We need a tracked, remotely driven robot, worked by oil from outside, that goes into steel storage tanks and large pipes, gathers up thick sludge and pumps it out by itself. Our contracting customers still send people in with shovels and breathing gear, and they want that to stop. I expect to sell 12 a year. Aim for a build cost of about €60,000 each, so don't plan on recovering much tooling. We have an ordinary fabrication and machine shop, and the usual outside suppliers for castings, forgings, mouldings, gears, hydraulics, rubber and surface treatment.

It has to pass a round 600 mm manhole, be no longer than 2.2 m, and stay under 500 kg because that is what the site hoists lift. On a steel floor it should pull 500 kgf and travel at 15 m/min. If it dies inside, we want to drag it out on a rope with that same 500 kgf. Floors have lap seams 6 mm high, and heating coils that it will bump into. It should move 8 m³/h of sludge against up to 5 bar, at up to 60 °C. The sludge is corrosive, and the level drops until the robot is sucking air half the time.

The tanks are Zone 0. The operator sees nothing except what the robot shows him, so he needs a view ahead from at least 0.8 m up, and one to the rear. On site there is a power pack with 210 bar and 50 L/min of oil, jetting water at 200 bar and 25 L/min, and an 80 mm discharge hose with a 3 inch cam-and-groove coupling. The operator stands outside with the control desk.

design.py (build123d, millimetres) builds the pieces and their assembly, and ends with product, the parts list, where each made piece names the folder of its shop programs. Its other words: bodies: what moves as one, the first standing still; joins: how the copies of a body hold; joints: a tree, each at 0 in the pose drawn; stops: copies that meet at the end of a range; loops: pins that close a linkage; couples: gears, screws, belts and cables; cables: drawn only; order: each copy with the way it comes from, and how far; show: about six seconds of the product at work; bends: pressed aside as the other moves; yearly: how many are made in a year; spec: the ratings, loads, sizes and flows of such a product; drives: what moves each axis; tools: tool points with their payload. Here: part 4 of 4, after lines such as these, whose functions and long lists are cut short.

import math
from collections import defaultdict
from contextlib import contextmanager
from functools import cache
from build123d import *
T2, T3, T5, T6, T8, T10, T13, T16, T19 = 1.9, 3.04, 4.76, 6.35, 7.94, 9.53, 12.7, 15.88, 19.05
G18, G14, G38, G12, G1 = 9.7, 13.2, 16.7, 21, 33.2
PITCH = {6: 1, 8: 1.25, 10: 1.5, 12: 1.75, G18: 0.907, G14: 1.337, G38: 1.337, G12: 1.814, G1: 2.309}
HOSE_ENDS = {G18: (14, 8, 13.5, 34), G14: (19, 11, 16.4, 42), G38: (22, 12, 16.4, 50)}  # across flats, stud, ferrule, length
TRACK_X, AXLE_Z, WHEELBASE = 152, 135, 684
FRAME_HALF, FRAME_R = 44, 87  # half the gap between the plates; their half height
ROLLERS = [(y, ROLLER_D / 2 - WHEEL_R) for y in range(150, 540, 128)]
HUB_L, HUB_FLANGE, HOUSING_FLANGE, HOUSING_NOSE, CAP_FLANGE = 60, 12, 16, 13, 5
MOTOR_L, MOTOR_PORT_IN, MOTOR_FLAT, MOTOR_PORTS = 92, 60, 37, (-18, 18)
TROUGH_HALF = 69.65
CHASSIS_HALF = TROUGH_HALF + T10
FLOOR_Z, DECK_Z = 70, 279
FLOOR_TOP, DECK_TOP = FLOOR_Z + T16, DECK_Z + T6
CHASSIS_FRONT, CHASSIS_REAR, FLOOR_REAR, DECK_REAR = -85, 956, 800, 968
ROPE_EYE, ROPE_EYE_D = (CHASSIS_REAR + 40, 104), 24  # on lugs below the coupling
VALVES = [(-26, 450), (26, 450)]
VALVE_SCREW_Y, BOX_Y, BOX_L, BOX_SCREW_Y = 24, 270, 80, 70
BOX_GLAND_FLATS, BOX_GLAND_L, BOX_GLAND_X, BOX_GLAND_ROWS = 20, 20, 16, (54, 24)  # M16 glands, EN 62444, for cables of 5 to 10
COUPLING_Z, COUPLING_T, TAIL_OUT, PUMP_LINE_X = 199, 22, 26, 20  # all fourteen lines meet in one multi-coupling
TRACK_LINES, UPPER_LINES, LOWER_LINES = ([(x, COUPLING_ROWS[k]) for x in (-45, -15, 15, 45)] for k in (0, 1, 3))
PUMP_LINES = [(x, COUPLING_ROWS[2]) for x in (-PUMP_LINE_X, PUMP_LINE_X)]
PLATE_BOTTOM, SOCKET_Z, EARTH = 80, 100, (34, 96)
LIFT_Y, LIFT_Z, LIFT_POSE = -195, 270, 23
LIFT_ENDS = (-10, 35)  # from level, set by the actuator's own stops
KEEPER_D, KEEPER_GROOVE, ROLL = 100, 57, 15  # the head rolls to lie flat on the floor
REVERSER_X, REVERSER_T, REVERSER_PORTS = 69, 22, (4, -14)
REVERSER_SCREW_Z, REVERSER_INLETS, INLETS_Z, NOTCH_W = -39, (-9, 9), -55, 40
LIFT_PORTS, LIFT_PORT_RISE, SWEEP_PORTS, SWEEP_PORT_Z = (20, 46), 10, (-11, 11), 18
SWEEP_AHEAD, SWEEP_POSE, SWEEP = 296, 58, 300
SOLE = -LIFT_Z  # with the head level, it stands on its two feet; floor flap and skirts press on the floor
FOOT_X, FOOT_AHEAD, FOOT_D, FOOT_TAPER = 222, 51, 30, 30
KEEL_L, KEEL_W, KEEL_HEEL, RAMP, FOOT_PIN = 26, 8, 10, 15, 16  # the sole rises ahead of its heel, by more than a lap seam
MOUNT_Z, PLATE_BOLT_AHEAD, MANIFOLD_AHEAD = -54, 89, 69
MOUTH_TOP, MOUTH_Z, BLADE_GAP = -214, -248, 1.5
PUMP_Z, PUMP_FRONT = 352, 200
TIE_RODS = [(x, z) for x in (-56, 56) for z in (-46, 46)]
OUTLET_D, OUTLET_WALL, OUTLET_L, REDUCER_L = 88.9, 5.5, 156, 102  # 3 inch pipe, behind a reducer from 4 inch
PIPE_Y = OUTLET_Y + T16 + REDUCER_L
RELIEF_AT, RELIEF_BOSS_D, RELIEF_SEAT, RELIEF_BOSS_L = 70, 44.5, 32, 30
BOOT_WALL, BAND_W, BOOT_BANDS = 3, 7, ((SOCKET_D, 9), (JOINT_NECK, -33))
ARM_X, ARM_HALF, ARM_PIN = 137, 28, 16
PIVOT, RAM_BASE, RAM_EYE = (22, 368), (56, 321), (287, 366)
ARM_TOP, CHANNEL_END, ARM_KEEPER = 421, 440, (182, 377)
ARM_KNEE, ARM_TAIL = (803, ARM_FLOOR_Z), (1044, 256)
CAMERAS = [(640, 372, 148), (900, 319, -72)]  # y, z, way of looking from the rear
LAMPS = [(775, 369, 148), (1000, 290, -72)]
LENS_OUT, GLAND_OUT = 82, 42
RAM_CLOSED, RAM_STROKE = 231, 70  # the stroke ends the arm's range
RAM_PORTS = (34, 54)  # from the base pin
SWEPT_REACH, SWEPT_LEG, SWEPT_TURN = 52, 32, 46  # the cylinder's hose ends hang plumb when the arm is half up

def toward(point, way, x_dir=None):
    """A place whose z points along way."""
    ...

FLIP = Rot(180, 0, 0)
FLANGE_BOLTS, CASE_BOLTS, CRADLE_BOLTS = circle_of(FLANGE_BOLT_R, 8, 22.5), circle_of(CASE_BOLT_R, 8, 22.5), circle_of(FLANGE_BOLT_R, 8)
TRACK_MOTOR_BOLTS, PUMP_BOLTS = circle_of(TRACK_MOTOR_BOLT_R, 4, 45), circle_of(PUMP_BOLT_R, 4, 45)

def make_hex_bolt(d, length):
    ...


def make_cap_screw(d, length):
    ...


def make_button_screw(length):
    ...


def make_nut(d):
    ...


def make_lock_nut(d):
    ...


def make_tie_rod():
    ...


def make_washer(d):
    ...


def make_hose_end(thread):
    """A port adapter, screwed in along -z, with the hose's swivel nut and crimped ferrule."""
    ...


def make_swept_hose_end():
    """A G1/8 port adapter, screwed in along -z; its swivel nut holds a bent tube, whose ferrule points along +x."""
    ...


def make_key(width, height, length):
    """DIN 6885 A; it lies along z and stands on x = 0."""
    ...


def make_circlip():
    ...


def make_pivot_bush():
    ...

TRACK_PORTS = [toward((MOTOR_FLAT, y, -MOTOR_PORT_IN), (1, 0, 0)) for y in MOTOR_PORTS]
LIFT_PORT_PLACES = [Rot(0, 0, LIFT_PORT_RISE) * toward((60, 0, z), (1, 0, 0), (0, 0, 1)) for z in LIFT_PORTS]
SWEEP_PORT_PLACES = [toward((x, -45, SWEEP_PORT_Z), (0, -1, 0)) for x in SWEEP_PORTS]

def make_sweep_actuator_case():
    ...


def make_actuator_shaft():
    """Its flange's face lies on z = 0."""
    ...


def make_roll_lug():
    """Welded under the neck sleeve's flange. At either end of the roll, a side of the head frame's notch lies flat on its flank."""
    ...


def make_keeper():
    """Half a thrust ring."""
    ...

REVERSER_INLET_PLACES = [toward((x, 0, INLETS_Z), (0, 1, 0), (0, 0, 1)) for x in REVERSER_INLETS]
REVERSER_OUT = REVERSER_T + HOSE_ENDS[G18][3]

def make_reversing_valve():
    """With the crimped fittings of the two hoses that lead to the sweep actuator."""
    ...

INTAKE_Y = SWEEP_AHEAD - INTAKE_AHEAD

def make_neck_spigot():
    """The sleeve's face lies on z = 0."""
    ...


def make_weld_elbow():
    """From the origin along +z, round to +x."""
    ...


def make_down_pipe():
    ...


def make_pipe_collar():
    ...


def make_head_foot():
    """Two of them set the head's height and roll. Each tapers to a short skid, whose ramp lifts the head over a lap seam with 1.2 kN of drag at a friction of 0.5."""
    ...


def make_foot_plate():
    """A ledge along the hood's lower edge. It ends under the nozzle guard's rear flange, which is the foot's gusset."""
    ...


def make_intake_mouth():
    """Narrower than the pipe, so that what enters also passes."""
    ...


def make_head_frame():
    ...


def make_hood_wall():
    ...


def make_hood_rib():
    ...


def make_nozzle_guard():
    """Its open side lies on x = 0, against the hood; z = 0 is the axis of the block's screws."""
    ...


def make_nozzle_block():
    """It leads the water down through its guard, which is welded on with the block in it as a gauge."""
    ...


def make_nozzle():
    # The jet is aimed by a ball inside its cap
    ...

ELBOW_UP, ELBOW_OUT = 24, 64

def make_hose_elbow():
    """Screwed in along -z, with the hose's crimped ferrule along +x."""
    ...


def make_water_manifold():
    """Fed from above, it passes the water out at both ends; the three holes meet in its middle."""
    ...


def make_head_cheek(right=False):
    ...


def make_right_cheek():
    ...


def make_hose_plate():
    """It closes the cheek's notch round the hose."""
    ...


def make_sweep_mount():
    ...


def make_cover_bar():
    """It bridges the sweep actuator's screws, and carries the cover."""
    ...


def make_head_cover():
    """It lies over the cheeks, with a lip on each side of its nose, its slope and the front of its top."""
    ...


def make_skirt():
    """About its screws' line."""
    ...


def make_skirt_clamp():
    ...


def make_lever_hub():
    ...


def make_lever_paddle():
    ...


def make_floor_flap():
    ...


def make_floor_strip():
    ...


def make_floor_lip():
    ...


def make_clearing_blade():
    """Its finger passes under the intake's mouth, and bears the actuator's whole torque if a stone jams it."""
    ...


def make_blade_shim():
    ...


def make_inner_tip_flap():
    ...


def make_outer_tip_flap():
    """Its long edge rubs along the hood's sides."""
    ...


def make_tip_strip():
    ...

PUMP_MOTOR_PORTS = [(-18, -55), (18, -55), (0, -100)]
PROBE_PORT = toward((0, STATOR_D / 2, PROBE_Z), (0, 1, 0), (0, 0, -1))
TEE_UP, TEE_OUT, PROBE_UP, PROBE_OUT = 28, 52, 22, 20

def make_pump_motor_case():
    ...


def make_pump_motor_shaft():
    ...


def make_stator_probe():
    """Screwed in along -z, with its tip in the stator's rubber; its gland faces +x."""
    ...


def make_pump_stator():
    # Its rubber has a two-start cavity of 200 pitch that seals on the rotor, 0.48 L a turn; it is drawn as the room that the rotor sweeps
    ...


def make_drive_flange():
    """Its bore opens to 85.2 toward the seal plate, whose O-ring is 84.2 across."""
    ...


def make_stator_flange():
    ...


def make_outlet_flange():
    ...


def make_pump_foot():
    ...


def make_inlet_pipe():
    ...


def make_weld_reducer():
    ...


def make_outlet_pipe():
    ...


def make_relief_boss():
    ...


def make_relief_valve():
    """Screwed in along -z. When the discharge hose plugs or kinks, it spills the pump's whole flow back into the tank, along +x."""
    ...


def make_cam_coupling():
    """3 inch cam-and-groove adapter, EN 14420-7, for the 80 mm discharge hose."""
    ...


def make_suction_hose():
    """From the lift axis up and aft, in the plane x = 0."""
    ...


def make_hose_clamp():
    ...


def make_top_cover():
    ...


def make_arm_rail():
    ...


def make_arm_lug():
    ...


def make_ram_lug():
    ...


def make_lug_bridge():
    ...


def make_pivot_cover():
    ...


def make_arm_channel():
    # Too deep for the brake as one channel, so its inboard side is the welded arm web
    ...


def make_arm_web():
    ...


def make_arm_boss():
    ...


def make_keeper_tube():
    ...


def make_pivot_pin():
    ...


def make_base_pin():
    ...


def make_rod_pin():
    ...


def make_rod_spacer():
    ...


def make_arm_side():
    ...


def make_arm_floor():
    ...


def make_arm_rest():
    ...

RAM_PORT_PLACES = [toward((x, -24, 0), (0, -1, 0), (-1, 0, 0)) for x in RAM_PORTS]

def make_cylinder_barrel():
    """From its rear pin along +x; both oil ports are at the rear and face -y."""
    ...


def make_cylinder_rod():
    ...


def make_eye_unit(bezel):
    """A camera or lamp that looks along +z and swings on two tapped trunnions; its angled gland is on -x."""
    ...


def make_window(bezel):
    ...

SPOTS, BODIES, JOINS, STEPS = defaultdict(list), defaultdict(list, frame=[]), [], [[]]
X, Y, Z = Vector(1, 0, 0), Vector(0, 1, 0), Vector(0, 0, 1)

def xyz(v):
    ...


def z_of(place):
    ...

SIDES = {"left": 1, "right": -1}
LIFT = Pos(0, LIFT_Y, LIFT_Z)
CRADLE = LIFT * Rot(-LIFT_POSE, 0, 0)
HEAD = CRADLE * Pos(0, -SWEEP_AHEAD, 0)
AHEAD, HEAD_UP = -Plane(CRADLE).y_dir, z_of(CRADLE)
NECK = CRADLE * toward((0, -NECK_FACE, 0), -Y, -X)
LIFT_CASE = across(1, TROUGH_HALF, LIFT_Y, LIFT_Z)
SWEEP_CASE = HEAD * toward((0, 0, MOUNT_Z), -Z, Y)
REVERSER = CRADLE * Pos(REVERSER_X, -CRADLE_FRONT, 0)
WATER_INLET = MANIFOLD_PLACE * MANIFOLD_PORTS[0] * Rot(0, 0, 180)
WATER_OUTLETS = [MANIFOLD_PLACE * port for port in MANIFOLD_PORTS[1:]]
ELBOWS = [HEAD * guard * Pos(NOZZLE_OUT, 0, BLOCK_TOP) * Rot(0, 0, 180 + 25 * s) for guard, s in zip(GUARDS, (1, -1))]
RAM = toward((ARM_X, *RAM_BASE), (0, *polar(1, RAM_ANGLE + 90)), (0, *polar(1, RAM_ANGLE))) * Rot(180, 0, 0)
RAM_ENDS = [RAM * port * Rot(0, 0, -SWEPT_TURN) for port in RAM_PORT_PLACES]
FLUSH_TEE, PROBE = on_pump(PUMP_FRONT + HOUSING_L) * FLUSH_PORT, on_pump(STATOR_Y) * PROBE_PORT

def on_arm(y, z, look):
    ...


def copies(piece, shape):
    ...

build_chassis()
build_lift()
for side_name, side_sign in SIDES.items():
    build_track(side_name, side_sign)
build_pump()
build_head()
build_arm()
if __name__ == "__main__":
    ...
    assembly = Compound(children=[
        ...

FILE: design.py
        *copies("Drive flange", make_drive_flange()),  # Drive flange
        *copies("Pump foot", make_pump_foot()),  # Pump foot
        *copies("Stator flange", make_stator_flange()),  # Stator flange
        *copies("Inlet pipe", make_inlet_pipe()),  # Inlet pipe
        *copies("Weld elbow", make_weld_elbow()),  # Weld elbow
        *copies("Pump stator", make_pump_stator()),  # Pump stator
        *copies("Stator probe", make_stator_probe()),  # Stator probe
        *copies("Tie rod", make_tie_rod()),  # Tie rod
        *copies("Outlet flange", make_outlet_flange()),  # Outlet flange
        *copies("Outlet pipe", make_outlet_pipe()),  # Outlet pipe
        *copies("Weld reducer", make_weld_reducer()),  # Weld reducer
        *copies("Relief boss", make_relief_boss()),  # Relief boss
        *copies("Relief valve", make_relief_valve()),  # Relief valve
        *copies("Cam coupling", make_cam_coupling()),  # Cam coupling
        *copies("Pump motor case", make_pump_motor_case()),  # Pump motor case
        *copies("Pump motor shaft", make_pump_motor_shaft()),  # Pump motor shaft
        *copies("Pump key", make_key(8, 7, 32)),  # Pump key
        *copies("Hose clamp", make_hose_clamp()),  # Hose clamp
        *copies("Suction hose", make_suction_hose()),  # Suction hose
        *copies("Top cover", make_top_cover()),  # Top cover
        *copies("Head frame", make_head_frame()),  # Head frame
        *copies("Hood wall", make_hood_wall()),  # Hood wall
        *copies("Hood rib", make_hood_rib()),  # Hood rib
        *copies("Nozzle guard", make_nozzle_guard()),  # Nozzle guard
        *copies("Head cheek", make_head_cheek()),  # Head cheek
        *copies("Right cheek", make_right_cheek()),  # Right cheek
        *copies("Hose plate", make_hose_plate()),  # Hose plate
        *copies("Sweep mount", make_sweep_mount()),  # Sweep mount
        *copies("Water manifold", make_water_manifold()),  # Water manifold
        *copies("Neck spigot", make_neck_spigot()),  # Neck spigot
        *copies("Roll lug", make_roll_lug()),  # Roll lug
        *copies("Down pipe", make_down_pipe()),  # Down pipe
        *copies("Intake mouth", make_intake_mouth()),  # Intake mouth
        *copies("Pipe collar", make_pipe_collar()),  # Pipe collar
        *copies("Head foot", make_head_foot()),  # Head foot
        *copies("Foot plate", make_foot_plate()),  # Foot plate
        *copies("Sweep actuator case", make_sweep_actuator_case()),  # Sweep actuator case
        *copies("Sweep actuator shaft", make_actuator_shaft()),  # Sweep actuator shaft
        *copies("Cover bar", make_cover_bar()),  # Cover bar
        *copies("Head cover", make_head_cover()),  # Head cover
        *copies("Nozzle block", make_nozzle_block()),  # Nozzle block
        *copies("Nozzle", make_nozzle()),  # Nozzle
        *copies("Hose elbow", make_hose_elbow()),  # Hose elbow
        *copies("Skirt", make_skirt()),  # Skirt
        *copies("Skirt clamp", make_skirt_clamp()),  # Skirt clamp
        *copies("Lever paddle", make_lever_paddle()),  # Lever paddle
        *copies("Lever hub", make_lever_hub()),  # Lever hub
        *copies("Blade shim", make_blade_shim()),  # Blade shim
        *copies("Clearing blade", make_clearing_blade()),  # Clearing blade
        *copies("Inner tip flap", make_inner_tip_flap()),  # Inner tip flap
        *copies("Outer tip flap", make_outer_tip_flap()),  # Outer tip flap
        *copies("Tip strip", make_tip_strip()),  # Tip strip
        *copies("Floor flap", make_floor_flap()),  # Floor flap
        *copies("Floor strip", make_floor_strip()),  # Floor strip
        *copies("Floor lip", make_floor_lip()),  # Floor lip
        *copies("Keeper", make_keeper()),  # Keeper
        *copies("Reversing valve", make_reversing_valve()),  # Reversing valve
        *copies("Arm rail", make_arm_rail()),  # Arm rail
        *copies("Lug bridge", make_lug_bridge()),  # Lug bridge
        *copies("Ram lug", make_ram_lug()),  # Ram lug
        *copies("Arm lug", make_arm_lug()),  # Arm lug
        *copies("Arm rest", make_arm_rest()),  # Arm rest
        *copies("Cylinder barrel", make_cylinder_barrel()),  # Cylinder barrel
        *copies("Cylinder rod", make_cylinder_rod()),  # Cylinder rod
        *copies("Base pin", make_base_pin()),  # Base pin
        *copies("Circlip", make_circlip()),  # Circlip
        *copies("Arm channel", make_arm_channel()),  # Arm channel
        *copies("Arm web", make_arm_web()),  # Arm web
        *copies("Arm boss", make_arm_boss()),  # Arm boss
        *copies("Rod spacer", make_rod_spacer()),  # Rod spacer
        *copies("Arm side", make_arm_side()),  # Arm side
        *copies("Arm floor", make_arm_floor()),  # Arm floor
        *copies("Pivot bush", make_pivot_bush()),  # Pivot bush
        *copies("Keeper tube", make_keeper_tube()),  # Keeper tube
        *copies("Camera", make_eye_unit(70)),  # Camera
        *copies("Camera window", make_window(70)),  # Camera window
        *copies("Lamp", make_eye_unit(64)),  # Lamp
        *copies("Lamp window", make_window(64)),  # Lamp window
        *copies("Pivot pin", make_pivot_pin()),  # Pivot pin
        *copies("Rod pin", make_rod_pin()),  # Rod pin
        *copies("Pivot cover", make_pivot_cover()),  # Pivot cover
        *copies("Small hose end", make_hose_end(G18)),  # Small hose end
        *copies("Hose end", make_hose_end(G14)),  # Hose end
        *copies("Motor hose end", make_hose_end(G38)),  # Motor hose end
        *copies("Swept hose end", make_swept_hose_end()),  # Swept hose end
        *copies("Button screw M6x10", make_button_screw(10)),  # Button screw M6x10
        *copies("Button screw M6x12", make_button_screw(12)),  # Button screw M6x12
        *copies("Button screw M6x20", make_button_screw(20)),  # Button screw M6x20
        *copies("Button screw M6x25", make_button_screw(25)),  # Button screw M6x25
        *copies("Button screw M6x30", make_button_screw(30)),  # Button screw M6x30
        *copies("Button screw M6x65", make_button_screw(65)),  # Button screw M6x65
        *copies("Cap screw M6x12", make_cap_screw(6, 12)),  # Cap screw M6x12
        *copies("Cap screw M6x14", make_cap_screw(6, 14)),  # Cap screw M6x14
        *copies("Cap screw M6x30", make_cap_screw(6, 30)),  # Cap screw M6x30
        *copies("Cap screw M6x35", make_cap_screw(6, 35)),  # Cap screw M6x35
        *copies("Cap screw M6x45", make_cap_screw(6, 45)),  # Cap screw M6x45
        *copies("Cap screw M8x16", make_cap_screw(8, 16)),  # Cap screw M8x16
        *copies("Cap screw M8x20", make_cap_screw(8, 20)),  # Cap screw M8x20
        *copies("Cap screw M8x25", make_cap_screw(8, 25)),  # Cap screw M8x25
        *copies("Cap screw M10x16", make_cap_screw(10, 16)),  # Cap screw M10x16
        *copies("Cap screw M12x30", make_cap_screw(12, 30)),  # Cap screw M12x30
        *copies("Cap screw M12x130", make_cap_screw(12, 130)),  # Cap screw M12x130
        *copies("Hex bolt M6x16", make_hex_bolt(6, 16)),  # Hex bolt M6x16
        *copies("Hex bolt M6x30", make_hex_bolt(6, 30)),  # Hex bolt M6x30
        *copies("Hex bolt M8x12", make_hex_bolt(8, 12)),  # Hex bolt M8x12
        *copies("Hex bolt M8x16", make_hex_bolt(8, 16)),  # Hex bolt M8x16
        *copies("Hex bolt M8x20", make_hex_bolt(8, 20)),  # Hex bolt M8x20
        *copies("Hex bolt M8x25", make_hex_bolt(8, 25)),  # Hex bolt M8x25
        *copies("Hex bolt M8x30", make_hex_bolt(8, 30)),  # Hex bolt M8x30
        *copies("Hex bolt M8x45", make_hex_bolt(8, 45)),  # Hex bolt M8x45
        *copies("Hex bolt M10x20", make_hex_bolt(10, 20)),  # Hex bolt M10x20
        *copies("Hex bolt M10x25", make_hex_bolt(10, 25)),  # Hex bolt M10x25
        *copies("Lock nut M6", make_lock_nut(6)),  # Lock nut M6
        *copies("Lock nut M12", make_lock_nut(12)),  # Lock nut M12
        *copies("Nut M6", make_nut(6)),  # Nut M6
        *copies("Nut M10", make_nut(10)),  # Nut M10
        *copies("Washer M6", make_washer(6)),  # Washer M6
        *copies("Washer M8", make_washer(8)),  # Washer M8
        *copies("Washer M12", make_washer(12)),  # Washer M12
    ])


# ---------------------------------------------------------------- the product

STEEL, WET_STEEL, BRONZE = "stainless steel 304", "stainless steel 316", "phosphor bronze"
BRIGHT, BLACK, GREY, BLACK_RUBBER = "stainless steel", "black paint", "#414b52 paint", "black rubber"

MADE = {
    (STEEL, BRIGHT): """Chassis floor, Hatch, Hatch strap, Chassis side, Frame boss, Chassis front, Coupling plate, Deck, Cover post, Rail pad, Nose plate, Nose lug,
        Lift bracket, Swivel bracket, Pipe saddle, Cradle, Cradle end, Guard end, Valve pad, Cross member,
        Inner plate, Outer plate, Frame spacer, Tension lug, Cover block, Cover cup, Sprocket, Sprocket rim, Hub washer, Bearing housing, Bearing cap,
        Idler, Idler axle, Idler sleeve, Roller, Roller axle, Cleat, Left side cover, Right side cover, Pump housing, Pump foot,
        Head frame, Hood wall, Hood rib, Nozzle guard, Head foot, Foot plate, Head cheek, Right cheek, Hose plate, Pipe collar, Sweep mount, Cover bar, Head cover, Roll lug, Skirt clamp,
        Lever paddle, Lever hub, Tip strip, Floor strip, Floor lip, Clearing blade, Blade shim,
        Arm rail, Lug bridge, Ram lug, Arm lug, Arm channel, Arm web, Arm boss, Arm floor, Arm side, Keeper tube, Pivot cover, Pivot pin, Base pin, Rod pin, Rod spacer""",
    (WET_STEEL, BRIGHT): """Swivel pot, Hose tail, Cross pipe, Pipe cap, Pipe spigot, Neck sleeve, Neck spigot, Down pipe, Intake mouth, Water manifold, Nozzle block,
        Pump shaft, Seal plate, Coupling rod, Casing tube, Drive flange, Stator flange, Outlet flange, Inlet pipe, Outlet pipe""",
    ("stainless steel 420", BRIGHT): "Sprocket hub",
    (STEEL, GREY): "Top cover",
    (BRONZE, "bronze"): "Swivel bush, Neck bush, Roller bush",
    (BRONZE, "nickel"): "Keeper",
    ("HDPE", "black plastic"): "Track guide",  # an antistatic grade
    ("rubber NBR", BLACK_RUBBER): "Skirt, Floor flap, Inner tip flap, Outer tip flap",
}
PIECES = {name.strip(): {"folder": name.strip().lower().replace(" ", "_"), "material": material, "finish": finish}
          for (material, finish), names in MADE.items() for name in names.split(",")}
PIECES["Cleat"]["set"] = True

SCREW_STANDARDS = {"Hex bolt": "ISO4017", "Cap screw": "ISO4762", "Button screw": "ISO7380", "Nut": "ISO4032", "Lock nut": "ISO7040", "Washer": "ISO7089"}
for piece in SPOTS:
    kind, _, size = piece.rpartition(" ")
    if kind in SCREW_STANDARDS:
        PIECES[piece] = {"bought": f"{SCREW_STANDARDS[kind]} {size}", "finish": BRIGHT}


def thread(d, depth, *places, male=False):
    """Threads of a bought piece, each down the z of its place."""
    return [{"male": male, "d": d, "pitch": PITCH[d], "from": xyz(at.position), "to": xyz((at * Pos(0, 0, -depth)).position)} for at in places]


def buy(name, finish, material, grams, **words):
    return {"bought": name, "finish": finish, "material": material, "grams": grams, **words}


def stud(d, length):
    return thread(d, length, Pos(), male=True)


PIECES["Stator flange"]["threads"] = thread(12, T16, *[Pos(x, y, T16) for x, y in TIE_RODS])

# A skid turn on the magnets and the weight, 15.2 kN at a friction of 0.5, takes 490 N m at each sprocket
TRACK_MOTOR = "orbital wheel motor 250 cm3, 590 N m at 175 bar, 675 N m at 200, shaft 32, ports G3/8"
PUMP_MOTOR = "orbital motor 50 cm3, 100 N m at 140 bar, SAE A flange, shaft 25, ports G1/2"
ACTUATOR = "helical hydraulic rotary actuator with flange output, stopped to {} degrees, 190 N m at 180 bar"
CYLINDER = f"double-acting hydraulic cylinder, bore 25, rod 16, stroke {RAM_STROKE}, rear ports G1/8, eyes 16, 180 bar"
CAMERA = "ATEX zone 0 colour camera in a stainless housing, 12 V 3 W, IP69K"
LAMP = "ATEX zone 0 LED lamp in a stainless housing, 12 V 6 W, IP68"
SEAL = "mechanical seal 35 mm, EN 12756, silicon carbide faces, FKM"
TRUNNIONS = thread(8, 14, *[toward((s * ARM_HALF, 0, 0), (s, 0, 0)) for s in (1, -1)])
for drive, turn, ports in (("Lift", LIFT_ENDS[1] - LIFT_ENDS[0], thread(G14, 14, *LIFT_PORT_PLACES)), ("Sweep", SWEEP, thread(G18, 10, *SWEEP_PORT_PLACES))):
    PIECES[f"{drive} actuator case"] = buy(ACTUATOR.format(turn), BLACK, "steel", 4000, threads=thread(8, 15, *[Pos(x, y) * FLIP for x, y in CASE_BOLTS]) + ports)
    PIECES[f"{drive} actuator shaft"] = buy(ACTUATOR.format(turn), BLACK, "steel", 2600, threads=thread(8, 15, *[Pos(x, y) for x, y in FLANGE_BOLTS]))
for piece, size, hose, d, grams in (("Small hose end", "G1/8", "DN5", G18, 35), ("Hose end", "G1/4", "DN6", G14, 70), ("Motor hose end", "G3/8", "DN6", G38, 100)):
    PIECES[piece] = buy(f"port adapter {size} with a crimped swivel-nut hose end {hose}, stainless, 250 bar", BRIGHT, WET_STEEL, grams, threads=stud(d, HOSE_ENDS[d][1]))
for piece, (seat, _), grams in zip(("Socket band", "Neck band"), BOOT_BANDS, (8, 6)):
    PIECES[piece] = buy(f"stepless band clamp {seat + 2 * BOOT_WALL} x {BAND_W}, stainless", BRIGHT, WET_STEEL, grams, flexible=True)
PIECES |= {
    "Track motor case": buy(TRACK_MOTOR, BLACK, "cast iron", 7200, threads=thread(10, 13, *[Pos(x, y, 13) for x, y in TRACK_MOTOR_BOLTS]) + thread(G38, 16, *TRACK_PORTS)),
    "Track motor shaft": buy(TRACK_MOTOR, "steel", "steel", 800, threads=thread(8, 18, Pos(0, 0, HUB_L - 3))),
    "Pump motor case": buy(PUMP_MOTOR, BLACK, "cast iron", 5500),
    "Pump motor shaft": buy(PUMP_MOTOR, "steel", "steel", 450),
    "Cylinder barrel": buy(CYLINDER, BRIGHT, "steel", 952, threads=thread(G18, 9, *RAM_PORT_PLACES)),
    "Cylinder rod": buy(CYLINDER, "chrome", "steel", 477),
    "Lift holding valve": buy("single counterbalance valve in a line body, G1/4, 250 bar", "zinc steel", "steel", 620),
    "Arm holding valve": buy("dual pilot-operated check valve in a line body, G1/4, 250 bar", "zinc steel", "steel", 620),
    "Reversing valve": buy("automatic reversing valve in a line body, G1/8, 250 bar, with two hose fittings", BRIGHT, WET_STEEL, 480, threads=thread(G18, 10, *REVERSER_INLET_PLACES)),
    "Multi-coupling": buy("flat-face multi-coupling, fixed half, 12 x 1/4 and 2 x 1/2 with male cone tails, coded pins, screw lock, stainless, 250 bar", BRIGHT, WET_STEEL, 4200),
    "Relief valve": buy("full-bore spring relief valve for slurry, G1, set to 6 bar, 200 L/min, stainless", BRIGHT, WET_STEEL, 1100, threads=stud(G1, 18)),
    "Relief boss": buy("weld half coupling G1, stainless", BRIGHT, WET_STEEL, 165, threads=thread(G1, RELIEF_BOSS_L, Pos(0, 0, RELIEF_BOSS_L))),
    "Weld reducer": buy("butt-weld concentric reducer, 4 x 3 inch schedule 40, ASME B16.9", BRIGHT, WET_STEEL, 1400),
    "Hex plug": buy("hexagon screw plug G1/4, stainless", BRIGHT, WET_STEEL, 21, threads=stud(G14, 9)),
    "Junction box": buy("ATEX zone 0 junction box with terminals and six M16 glands, stainless, IP68", BRIGHT, WET_STEEL, 650),
    "Camera socket": buy("ATEX zone 0 bulkhead socket, 16 poles, keyed, 5 A, IP68", BRIGHT, WET_STEEL, 110, threads=stud(G12, 12)),
    "Camera": buy(CAMERA, BRIGHT, WET_STEEL, 950, threads=TRUNNIONS),
    "Camera window": buy(CAMERA, "black glass", "glass", 14),
    "Lamp": buy(LAMP, BRIGHT, WET_STEEL, 900, threads=TRUNNIONS),
    "Lamp window": buy(LAMP, "black glass", "glass", 12),
    "Rubber track": buy("rubber track 130 x 72 x 29, steel cords, oil-resistant NBR", BLACK_RUBBER, "rubber NBR", 7400),
    "Magnet": buy("neodymium block magnet N50M, 120 x 40 x 12, nickel-plated", "nickel", "neodymium", 430),
    "Pump rotor": buy("progressive cavity pump rotor, one stage, 60 mm, eccentricity 10, hard-chromed 316", "chrome", WET_STEEL, 6500),
    "Pump stator": buy("progressive cavity pump stator, one stage, 125 x 260, NBR in a steel tube, 6 bar, tapped G1/8 for a probe", BLACK, "steel", 7600, threads=thread(G18, 8, PROBE_PORT)),
    "Stator probe": buy("ATEX zone 0 dry-running temperature probe PT100, G1/8, with an angled gland, stainless, IP68", BRIGHT, WET_STEEL, 45, threads=stud(G18, 6)),
    "Flush tee": buy("adjustable branch tee G1/8 with strainer, check valve and 0.6 restrictor, and two swivel-nut hose ends DN6, 250 bar", BRIGHT, WET_STEEL, 160, threads=stud(G18, 8)),
    "Swept hose end": buy("port adapter G1/8 with a crimped swivel-nut hose end DN5, swept 90 degrees, long drop, stainless, 250 bar", BRIGHT, WET_STEEL, 50, threads=stud(G18, HOSE_ENDS[G18][1])),
    "Joint boot": buy("pin joint boot for a 54 mm socket and a 35 mm neck, NBR", BLACK_RUBBER, "rubber NBR", 35),
    "Joint bush": buy("guide bush of a pump's pin joint, 20 x 28 for a 12 mm pin, hardened to 60 HRC and ground", "steel", "bearing steel 100Cr6", 41),
    "Seal seat": buy(SEAL + ", seat", "dark grey", "silicon carbide", 30),
    "Seal head": buy(SEAL + ", head", BRIGHT, WET_STEEL, 110),
    "Suction hose": buy("corrugated suction hose, bore 60, NBR with a wire helix, antistatic", BLACK_RUBBER, "rubber NBR", 1200),
    "Hose clamp": buy("heavy bolt hose clamp 68 - 73 x 24, stainless W4", BRIGHT, STEEL, 110),
    "Weld elbow": buy("butt-weld elbow 90 degrees, 2 inch schedule 40, short radius, ASME B16.9", BRIGHT, WET_STEEL, 440),
    "Cam coupling": buy("cam-and-groove adapter 3 inch, EN 14420-7, weld end", BRIGHT, WET_STEEL, 1250),
    "Nozzle": buy("ball-swivel jet nozzle G1/4, aimed within 25 degrees and locked by its cap, 10 L/min at 200 bar", BRIGHT, WET_STEEL, 170, threads=stud(G14, 11)),
    "Hose elbow": buy("adjustable elbow G1/4 with a crimped hose fitting DN6, 250 bar", BRIGHT, WET_STEEL, 140, threads=stud(G14, 11)),
    "Arm rest": buy("rubber buffer 25 x 30, type D, stud M6 x 18", BLACK_RUBBER, "rubber NBR", 26, threads=stud(6, 18)),
    "Eye bolt": buy("lifting eye bolt DIN 580, M12, stainless A2, 340 kg", BRIGHT, STEEL, 163, threads=stud(12, 20.5)),
    "Roller seal": buy("rotary shaft seal 20 x 35 x 7, type AS, nbr", BLACK_RUBBER, "rubber NBR", 10),
    "Hub seal": buy("rotary shaft seal 60 x 80 x 8, type AS, nbr", BLACK_RUBBER, "rubber NBR", 38),
    "Idler seal": buy("rotary shaft seal 40 x 62 x 7, type AS, nbr", BLACK_RUBBER, "rubber NBR", 27),
    "Pump lip seal": buy("rotary shaft seal 35 x 52 x 7, type AS, nbr", BLACK_RUBBER, "rubber NBR", 18),
    "Bearing cup": buy("taper roller bearing 30208, 40 x 80 x 19.75", "steel", "steel", 139),
    "Bearing cone": buy("taper roller bearing 30208, 40 x 80 x 19.75", "steel", "steel", 281),
    "Circlip": buy("shaft circlip DIN 471 16 x 1, groove 15.2 x 1.1, stainless", BRIGHT, "stainless spring steel", 0.7, flexible=True),
    "Seal circlip": buy("shaft circlip DIN 471 35 x 1.5, groove 33 x 1.6, stainless", BRIGHT, "stainless spring steel", 4, flexible=True),
    "Bearing shim": buy("shim ring DIN 988, 63 x 80 x 0.5", "steel", "steel", 7),
    "Pivot bush": buy("flanged plain bush 16 x 18 x 17, flange 24, conductive plastic", "dark grey plastic", "plastic", 1.6),
    "Track key": buy("feather key DIN 6885 A, 10 x 8, 50 long", "steel", "steel C45", 30),
    "Pump key": buy("feather key DIN 6885 A, 8 x 7, 32 long", "steel", "steel C45", 13),
    "Swivel O-ring": {"bought": "ORING 57x3", "material": "rubber NBR"},
    "Casing O-ring": {"bought": "ORING 78x3", "material": "rubber NBR"},
    "Jack screw": {"bought": "ISO4026 M10x60", "finish": BRIGHT},
    "Spring pin": buy("spring pin ISO 8752, 5 x 20, stainless", BRIGHT, "stainless spring steel", 1.9),
    "Tie rod": {"bought": "ROD M12x300", "finish": BRIGHT},
    "Joint pin": buy("hardened dowel pin 12 m6 x 50, steel, ISO 8734", "steel", "bearing steel 100Cr6", 44),
}
for piece, bearing, grams in (("Hub", "6010-2RS C3, 50 x 80 x 16", (100, 160)), ("Idler", "6206-2RS C3, 30 x 62 x 16", (75, 125))):
    for ring, share in zip(("inner", "outer"), grams):
        PIECES[f"{piece} bearing {ring} ring"] = buy(f"stainless deep groove ball bearing {bearing}", "steel", "stainless steel 440C", share)


def hinge(name, on, moves, at, axis, **words):
    return {"name": name, "type": "hinge", "on": on, "moves": moves, "at": xyz(at), "axis": xyz(axis), **words}


LIFT_RANGE, ARM_RANGE = [end - LIFT_POSE for end in LIFT_ENDS], [0, 70]
SWEEP_RANGE = [SWEEP_POSE - SWEEP / 2, SWEEP_POSE + SWEEP / 2]
JOINTS = [
    hinge("lift", "frame", "cradle", LIFT.position, -X, range=LIFT_RANGE),
    hinge("head roll", "cradle", "head", NECK.position, AHEAD, range=[-ROLL, ROLL], holds_by="load"),
    hinge("sweep", "head", "lever", SWEEP_CASE.position, HEAD_UP, range=SWEEP_RANGE),
    hinge("pump", "frame", "pump rotor", (0, PUMP_FRONT, PUMP_Z), Y),  # the rotor also orbits, and its rod rocks
    hinge("arm", "frame", "arm", (ARM_X, *PIVOT), X, range=ARM_RANGE),
    hinge("cylinder swing", "frame", "barrel", (ARM_X, *RAM_BASE), X),
    {"name": "cylinder stroke", "type": "slide", "on": "barrel", "moves": "rod", "at": xyz(RAM.position), "axis": xyz(Plane(RAM).x_dir)},
]
DRIVES = [
    {"joint": "lift", "by": ["Lift actuator case-1", "Lift actuator shaft-1"], "rated": 190, "peak": 190, "speed": 10, "brake": True},
    {"joint": "sweep", "by": ["Sweep actuator case-1", "Sweep actuator shaft-1"], "rated": 190, "peak": 190, "speed": 100},
    {"joint": "pump", "by": ["Pump motor case-1", "Pump motor shaft-1"], "rated": 100, "peak": 115, "speed": 2460},
    {"joint": "arm", "by": ["Cylinder barrel-1", "Cylinder rod-1"], "rated": 125, "peak": 125, "speed": 15, "brake": True},
]
COUPLES = []
for k, (side_name, side_sign) in enumerate(SIDES.items(), 1):
    for wheel, (y, z) in {"sprocket": (WHEELBASE, 0), "idler": (0, 0), **{f"roller {n}": at for n, at in enumerate(ROLLERS, 1)}}.items():
        JOINTS.append(hinge(f"{side_name} {wheel}", "frame", f"{side_name} {wheel}", (side_sign * TRACK_X, y, AXLE_Z + z), X))
    DRIVES.append({"joint": f"{side_name} sprocket", "by": [f"Track motor case-{k}", f"Track motor shaft-{k}"], "rated": 590, "peak": 675, "speed": 150})
    COUPLES.append({"follows": f"{side_name} idler", "drive": f"{side_name} sprocket", "between": [f"Idler-{k}", f"Sprocket-{k}"], "belt": f"Rubber track-{k}"})


def on(body, frame, *points):
    return [(body, (frame * Pos(*point)).position) for point in points]


def fixed(*points):
    return on("frame", Pos(), *points)


def cable(d, *corners):
    """A hose or cable along corners (body, point), rounded to five diameters where its legs allow."""
    legs = [b - a for (_, a), (_, b) in zip(corners, corners[1:])]
    ways = [leg.normalized() for leg in legs]
    turns = [math.radians(a.get_angle(b)) for a, b in zip(ways, ways[1:])]
    needs = [0, *[5 * d * math.tan(turn / 2) + d for turn in turns], 0]
    shares = [min(1, leg.length / (a + b or 1)) for leg, a, b in zip(legs, needs, needs[1:])]
    path = [(*corners[0], ways[0])]
    for k, ((body, point), turn) in enumerate(zip(corners[1:], turns)):
        a, b, reach = ways[k], ways[k + 1], needs[k + 1] * min(shares[k:k + 2])
        crown = [(body, point + (b - a).normalized() * reach * math.tan(turn / 4), (a + b).normalized())] if turn > 0.5 else []
        path += [(body, point - a * reach, a), *crown, (body, point + b * reach, b)]
    path.append((*corners[-1], ways[-1]))
    apart = [path[0], *[stop for before, stop in zip(path, path[1:]) if (stop[1] - before[1]).length > 1]]
    return {"d": d, "finish": BLACK_RUBBER, "through": [[body, xyz(point), xyz(way)] for body, point, way in apart]}


def from_coupling(x, z, y=CHASSIS_REAR - 80):
    return fixed((x, CHASSIS_REAR + T10 - TAIL_OUT, z), (x, y, z))


def from_end(body, port, thread, straight):
    """Out of the hose end in a port."""
    return on(body, port, *[(0, 0, HOSE_ENDS[thread][3] + out) for out in (0, straight)])


# Supplies, all through the umbilical from the power pack and the control unit, which are not part of the robot:
# - oil, 210 bar, 50 L/min. Each drive has a pair of hoses from a lever valve that springs to centre; the stop button dumps the pump.
#   Track motors 6.3 L/min each work at 175 bar, with reliefs at 200; the pump motor 21 L/min (G1/2, with a drain) at 140, with a relief at 165.
#   The sweep actuator is fed at 180 bar through the reversing valve, which turns it back at its stops and when it jams; lift actuator and
#   arm cylinder through their holding valves. The lift's valve holds the head only against falling. Its lowering line is relieved at 60 bar
#   and its lever has a detent there, so the head rests on its feet and rides up over seams. The arm's lines are relieved at 60 bar.
#   No drive has a brake or an encoder.
#   To recover a dead robot, the desk has a valve for each track that joins its motor's two lines, and a hand pump, behind a check valve,
#   that feeds the lever valves of lift and arm.
# - water, 200 bar, 22 L/min: one hose through the flush tee to the manifold on the head, and on to two nozzles. The tee bleeds 2 L/min onto
#   the pump's seal, and from there into the stator, so both stay wet when the mouth draws air. The desk gives the pump oil only while the water flows.
# - 12 V, 1.5 A, from four fused safety barriers: socket, junction box, then one cable each to two cameras (3 W) and two lamps (6 W).
# - the stator's PT100, on three wires by way of junction box, socket and a fifth barrier: at 80 C, or if a wire breaks, the desk shuts off the pump's oil.
# - earth: the M8 bolt on the coupling plate; head and arm are bonded through their bushes and the hoses' braid.
# Hoses have chafe sleeves and ties where they pass an edge. Their crimped ends are drawn at track motors, actuators, reversing valve, cylinder, tee, manifold and nozzles only
PORT_Z, MOTOR_PORT_Z, VALVE_Y = FLOOR_TOP + 20, PUMP_Z - 46, VALVES[0][1]
GLAND_Z, LOW_GLAND_Z = (FLOOR_TOP + z for z in BOX_GLAND_ROWS)
FRONT_GLANDS, REAR_GLANDS = (BOX_Y + s * (BOX_L / 2 + BOX_GLAND_L) for s in (-1, 1))
MOTORS_FRONT, MOTORS_REAR = WHEELBASE - 60, WHEELBASE + 70
WATER_LINE, DRAIN_LINE, *SWEEP_LINES = UPPER_LINES
LIFT_LINES, ARM_LINES = LOWER_LINES[:2], LOWER_LINES[2:]


def between_motors(line, valve_x):
    """From the coupling through the gap between the track motors to a holding valve."""
    x, z = math.copysign(7, line[0]), line[1] - 18 * (abs(line[0]) > 30)
    return from_coupling(*line) + fixed((x, MOTORS_REAR + 20, z), (x, MOTORS_FRONT - 10, z), (valve_x, VALVE_Y + 85, PORT_Z), (valve_x, VALVE_Y + 30, PORT_Z))


CABLES = []
for x, z in TRACK_LINES:  # each passes over its motor and turns back to it, the outer one to the upper port
    side_sign, outer = math.copysign(1, x), abs(x) > 30
    lane, port_z, top = side_sign * (TRACK_X - FRAME_HALF - MOTOR_PORT_IN), AXLE_Z + MOTOR_PORTS[outer], DECK_Z - (26 if outer else 11)
    end_y = WHEELBASE - MOTOR_FLAT - HOSE_ENDS[G38][3]
    turn_y = end_y - 6 - (top - port_z) / 2
    rise = [] if outer else [(x * 1.4, CHASSIS_REAR - 140, top)]
    CABLES += [cable(13, *from_coupling(x, z), *fixed(*rise, (lane, MOTORS_REAR - 30, top), (lane, turn_y, top), (lane, turn_y, port_z), (lane, end_y, port_z)))]
for (x, y), line in zip(PUMP_MOTOR_PORTS, PUMP_LINES):
    CABLES += [cable(19, *from_coupling(*line), *fixed((x, MOTORS_REAR, 200), (x, PUMP_FRONT + y, 200), (x, PUMP_FRONT + y, MOTOR_PORT_Z)))]
CABLES += [cable(11, *from_coupling(*DRAIN_LINE), *fixed((0, MOTORS_REAR + 30, 222), (0, PUMP_FRONT - 100, 222), (0, PUMP_FRONT - 100, MOTOR_PORT_Z)))]

for k, port in enumerate((-11, 11)):
    lift_x, arm_x, case_x = VALVES[0][0] + port, VALVES[1][0] + port, TROUGH_HALF + LIFT_PORTS[k]
    ram_x, ram_y, lane, sweep_z = 28 + 10 * k, RAM_BASE[0] + RAM_PORTS[k] - 30, -53 + 11 * k, 231 - 15 * k
    inlet_x, loop_y, loop_z = REVERSER_X + REVERSER_INLETS[1 - k], 88 + 16 * k, MOUNT_Z - SWEEP_PORT_Z
    CABLES += [
        cable(11, *between_motors(LIFT_LINES[k], lift_x)),
        cable(11, *fixed((lift_x, VALVE_Y - 30, PORT_Z), (lift_x, VALVE_Y - 60, PORT_Z), (-55 + 12 * k, BOX_Y + 60, PORT_Z), (-55 + 12 * k, BOX_Y - 60, PORT_Z), (-36 + 12 * k, 60, PORT_Z),
                         (-36 + 12 * k, lane, PORT_Z + 14 * k), (-36 + 12 * k, lane, 294), (case_x, lane, 294)), *from_end("frame", LIFT_CASE * LIFT_PORT_PLACES[k], G14, 0)[:1]),
        cable(11, *between_motors(ARM_LINES[k], arm_x)),
        # It hangs from the cylinder in the plane of the swing, and its free run in the trough lifts by 50 as the arm rises
        cable(8, *fixed((arm_x, VALVE_Y - 30, PORT_Z), (arm_x, VALVE_Y - 65, PORT_Z), (ram_x, VALVE_Y - 130, 175), (ram_x, ram_y, 170)),
              *on("frame", RAM_ENDS[k], (SWEPT_LEG + 84, 0, SWEPT_REACH)), *on("barrel", RAM_ENDS[k], (SWEPT_LEG, 0, SWEPT_REACH))),
        cable(9, *from_coupling(*SWEEP_LINES[k]), *fixed((62, MOTORS_REAR, sweep_z), (62, VALVE_Y, sweep_z), (53, 300, 196 - 14 * k), (61, 70, 196 - 14 * k), (48 - 9 * k, -47, 180 - 19 * k)),
              *on("cradle", CRADLE, (47 - 9 * k, 69, INLETS_Z + 2 - 2 * k), (inlet_x, 6, INLETS_Z - 7)), *from_end("cradle", REVERSER * REVERSER_INLET_PLACES[1 - k], G18, 8)[::-1]),
        # Across the neck, behind the actuator and round to its far side: the loop takes up the head's roll
        cable(12, *on("cradle", REVERSER, *[(0, -REVERSER_OUT - y, REVERSER_PORTS[k]) for y in (0, 30)]),
              *on("head", HEAD, (58, loop_y, -54 - 8 * k), (-40, loop_y, loop_z), (-125 - 20 * k, loop_y, loop_z)),
              *from_end("head", SWEEP_CASE * SWEEP_PORT_PLACES[1 - k], G18, 46 + 20 * k)[::-1]),
        cable(12, *from_end("head", WATER_OUTLETS[k], G14, 25), *on("head", ELBOWS[k], *[(ELBOW_OUT + x, 0, ELBOW_UP) for x in (25, 0)])),
    ]
CABLES += [cable(11, *from_coupling(*WATER_LINE), *fixed((-62, MOTORS_REAR, WATER_LINE[1]), (-62, VALVE_Y + 40, WATER_LINE[1])), *on("frame", FLUSH_TEE, *[(TEE_OUT + out, 0, TEE_UP) for out in (30, 0)]))]
CABLES += [cable(11, *on("frame", FLUSH_TEE, *[(-TEE_OUT - out, 0, TEE_UP) for out in (0, 30)]), *fixed((-50, 130, 188), (-48, -30, 180)),
                 *on("cradle", CRADLE, (-48, 76, INLETS_Z), (-REVERSER_X, 0, INLETS_Z - 8), (-REVERSER_X, -70, INLETS_Z)),
                 *on("head", HEAD, (-REVERSER_X, 185, -48), (-125, 70, -46)), *on("head", WATER_INLET, (125, 0, ELBOW_UP), (ELBOW_OUT, 0, ELBOW_UP)))]
CABLES += [cable(10, *fixed((0, CHASSIS_REAR - 3, SOCKET_Z), (0, VALVE_Y - 50, SOCKET_Z), *[(BOX_GLAND_X, REAR_GLANDS + y, LOW_GLAND_Z) for y in (25, 0)]))]
CABLES += [cable(6, *on("frame", PROBE, *[(PROBE_OUT + out, 0, PROBE_UP) for out in (0, 110)]),
                 *fixed((-38, VALVE_Y - 20, 228), (-38, VALVE_Y - 60, 170), *[(-BOX_GLAND_X, REAR_GLANDS + y, GLAND_Z) for y in (25, 0)]))]
for k, spot in enumerate((CAMERAS[1], LAMPS[1], LAMPS[0], CAMERAS[0])):
    far, upper = k % 2, k // 2
    gland = (on_arm(*spot) * Pos(-43.5, 0, GLAND_OUT)).position
    box_x, box_z = BOX_GLAND_X * (1 - 2 * upper), FLOOR_TOP + BOX_GLAND_ROWS[far]
    rise_x, rise_y, lane, z, level = 32 - 16 * upper, -20 - 11 * far, ARM_X - 6 + 12 * far, 401 + 11 * upper, 355 + 13 * k
    leave = CHANNEL_END + 18 * far + 24 * upper
    tail = [(gland.X, ARM_KNEE[0] - 10 + 30 * k, level)] if gland.Y > ARM_KNEE[0] else [(gland.X, gland.Y - 100, level)] * (k == 2)
    CABLES += [cable(10, *fixed((box_x, FRONT_GLANDS, box_z), (box_x, FRONT_GLANDS - 30, box_z), (box_x, 110, GLAND_Z + 12 - 12 * far), (rise_x, 45, GLAND_Z + 12 - 12 * far),
                                (rise_x, rise_y, GLAND_Z + 12 - 12 * far), (rise_x, rise_y, 250), (rise_x + 22, rise_y, 322), (rise_x + 42, rise_y - 26, z + 8), (lane, rise_y - 4, z)),
                     *on("arm", Pos(), (lane, 120, z), (lane, leave, z), (gland.X, leave + 45, z - 3),
                         (gland.X, 535 + 6 * k, level), *tail, (gland.X, gland.Y - 32, gland.Z), (gland.X, gland.Y - 7, gland.Z)))]

product = {
    "name": "Hydraulic tracked sludge robot with screw pump",
    "yearly": 12,
    "pieces": PIECES,
    "bodies": dict(BODIES),
    "joins": JOINS,
    "joints": JOINTS,
    "stops": [{"joint": "head roll", "at": at, "between": ["Roll lug-1", "Head frame-1"]} for at in (-ROLL, ROLL)],
    "loops": [{"between": ["rod", "arm"], "at": [ARM_X, *RAM_EYE], "axis": xyz(X)}],
    "couples": COUPLES,
    "bends": [["Outer tip flap-1", "Hood wall-1"]],
    "drives": DRIVES,
    "tools": [{"on": "Intake mouth-1", "at": xyz((HEAD * Pos(0, INTAKE_Y, MOUTH_Z)).position), "payload_kg": 5},
              {"on": "Camera-1", "at": xyz((on_arm(*CAMERAS[0]) * Pos(0, 0, LENS_OUT)).position), "payload_kg": 1}],
    "cables": CABLES,
    "order": STEPS[0],
    "show": [
        {"move": {"arm": 60, "lift": 4 - LIFT_POSE}, "seconds": 1.5},
        {"move": {"sweep": SWEEP_RANGE[1], "pump": 720, "left sprocket": 144, "right sprocket": 144}, "seconds": 1.5},
        {"move": {"sweep": SWEEP_RANGE[0], "pump": 1800, "left sprocket": 360, "right sprocket": 360}, "seconds": 2},
        {"move": {"arm": 0, "lift": 0, "sweep": 0}, "seconds": 1.5},
    ],
    "spec": {
        "grams": 410000,
        "size": [520, None, 448],  # 1846 long with the head level and the lever swung in
        "volts": 12,
        "watts": 18,
        "flows": [{"of": "sludge", "bar": 5, "in": xyz((HEAD * Pos(0, INTAKE_Y, MOUTH_Z + 3)).position), "out": [0, PIPE_Y + OUTLET_L + 68, PUMP_Z], "bore": 15}],
        "loads": [{"in": "Outlet pipe-1", "bar": 6}, {"in": "Water manifold-1", "bar": 200},
                  {"on": "Chassis side-1", "newtons": 4900, "way": [0, 1, 0], "at": [CHASSIS_HALF - T10 / 2, *ROPE_EYE]},
                  # A foot rides up a lap seam; the head is turned against a coil; the robot is hoisted by one end
                  {"on": "Head foot-1", "newtons": 1800, "way": xyz(z_of(HEAD * Rot(-42, 0, 0))), "at": xyz((HEAD * Pos(FOOT_X, KEEL_HEEL - FOOT_AHEAD, SOLE)).position)},
                  {"joint": "head roll", "newton_metres": 316},
                  {"on": "Eye bolt-1", "newtons": 2200, "way": [0, 0, 1]}],
    },
}
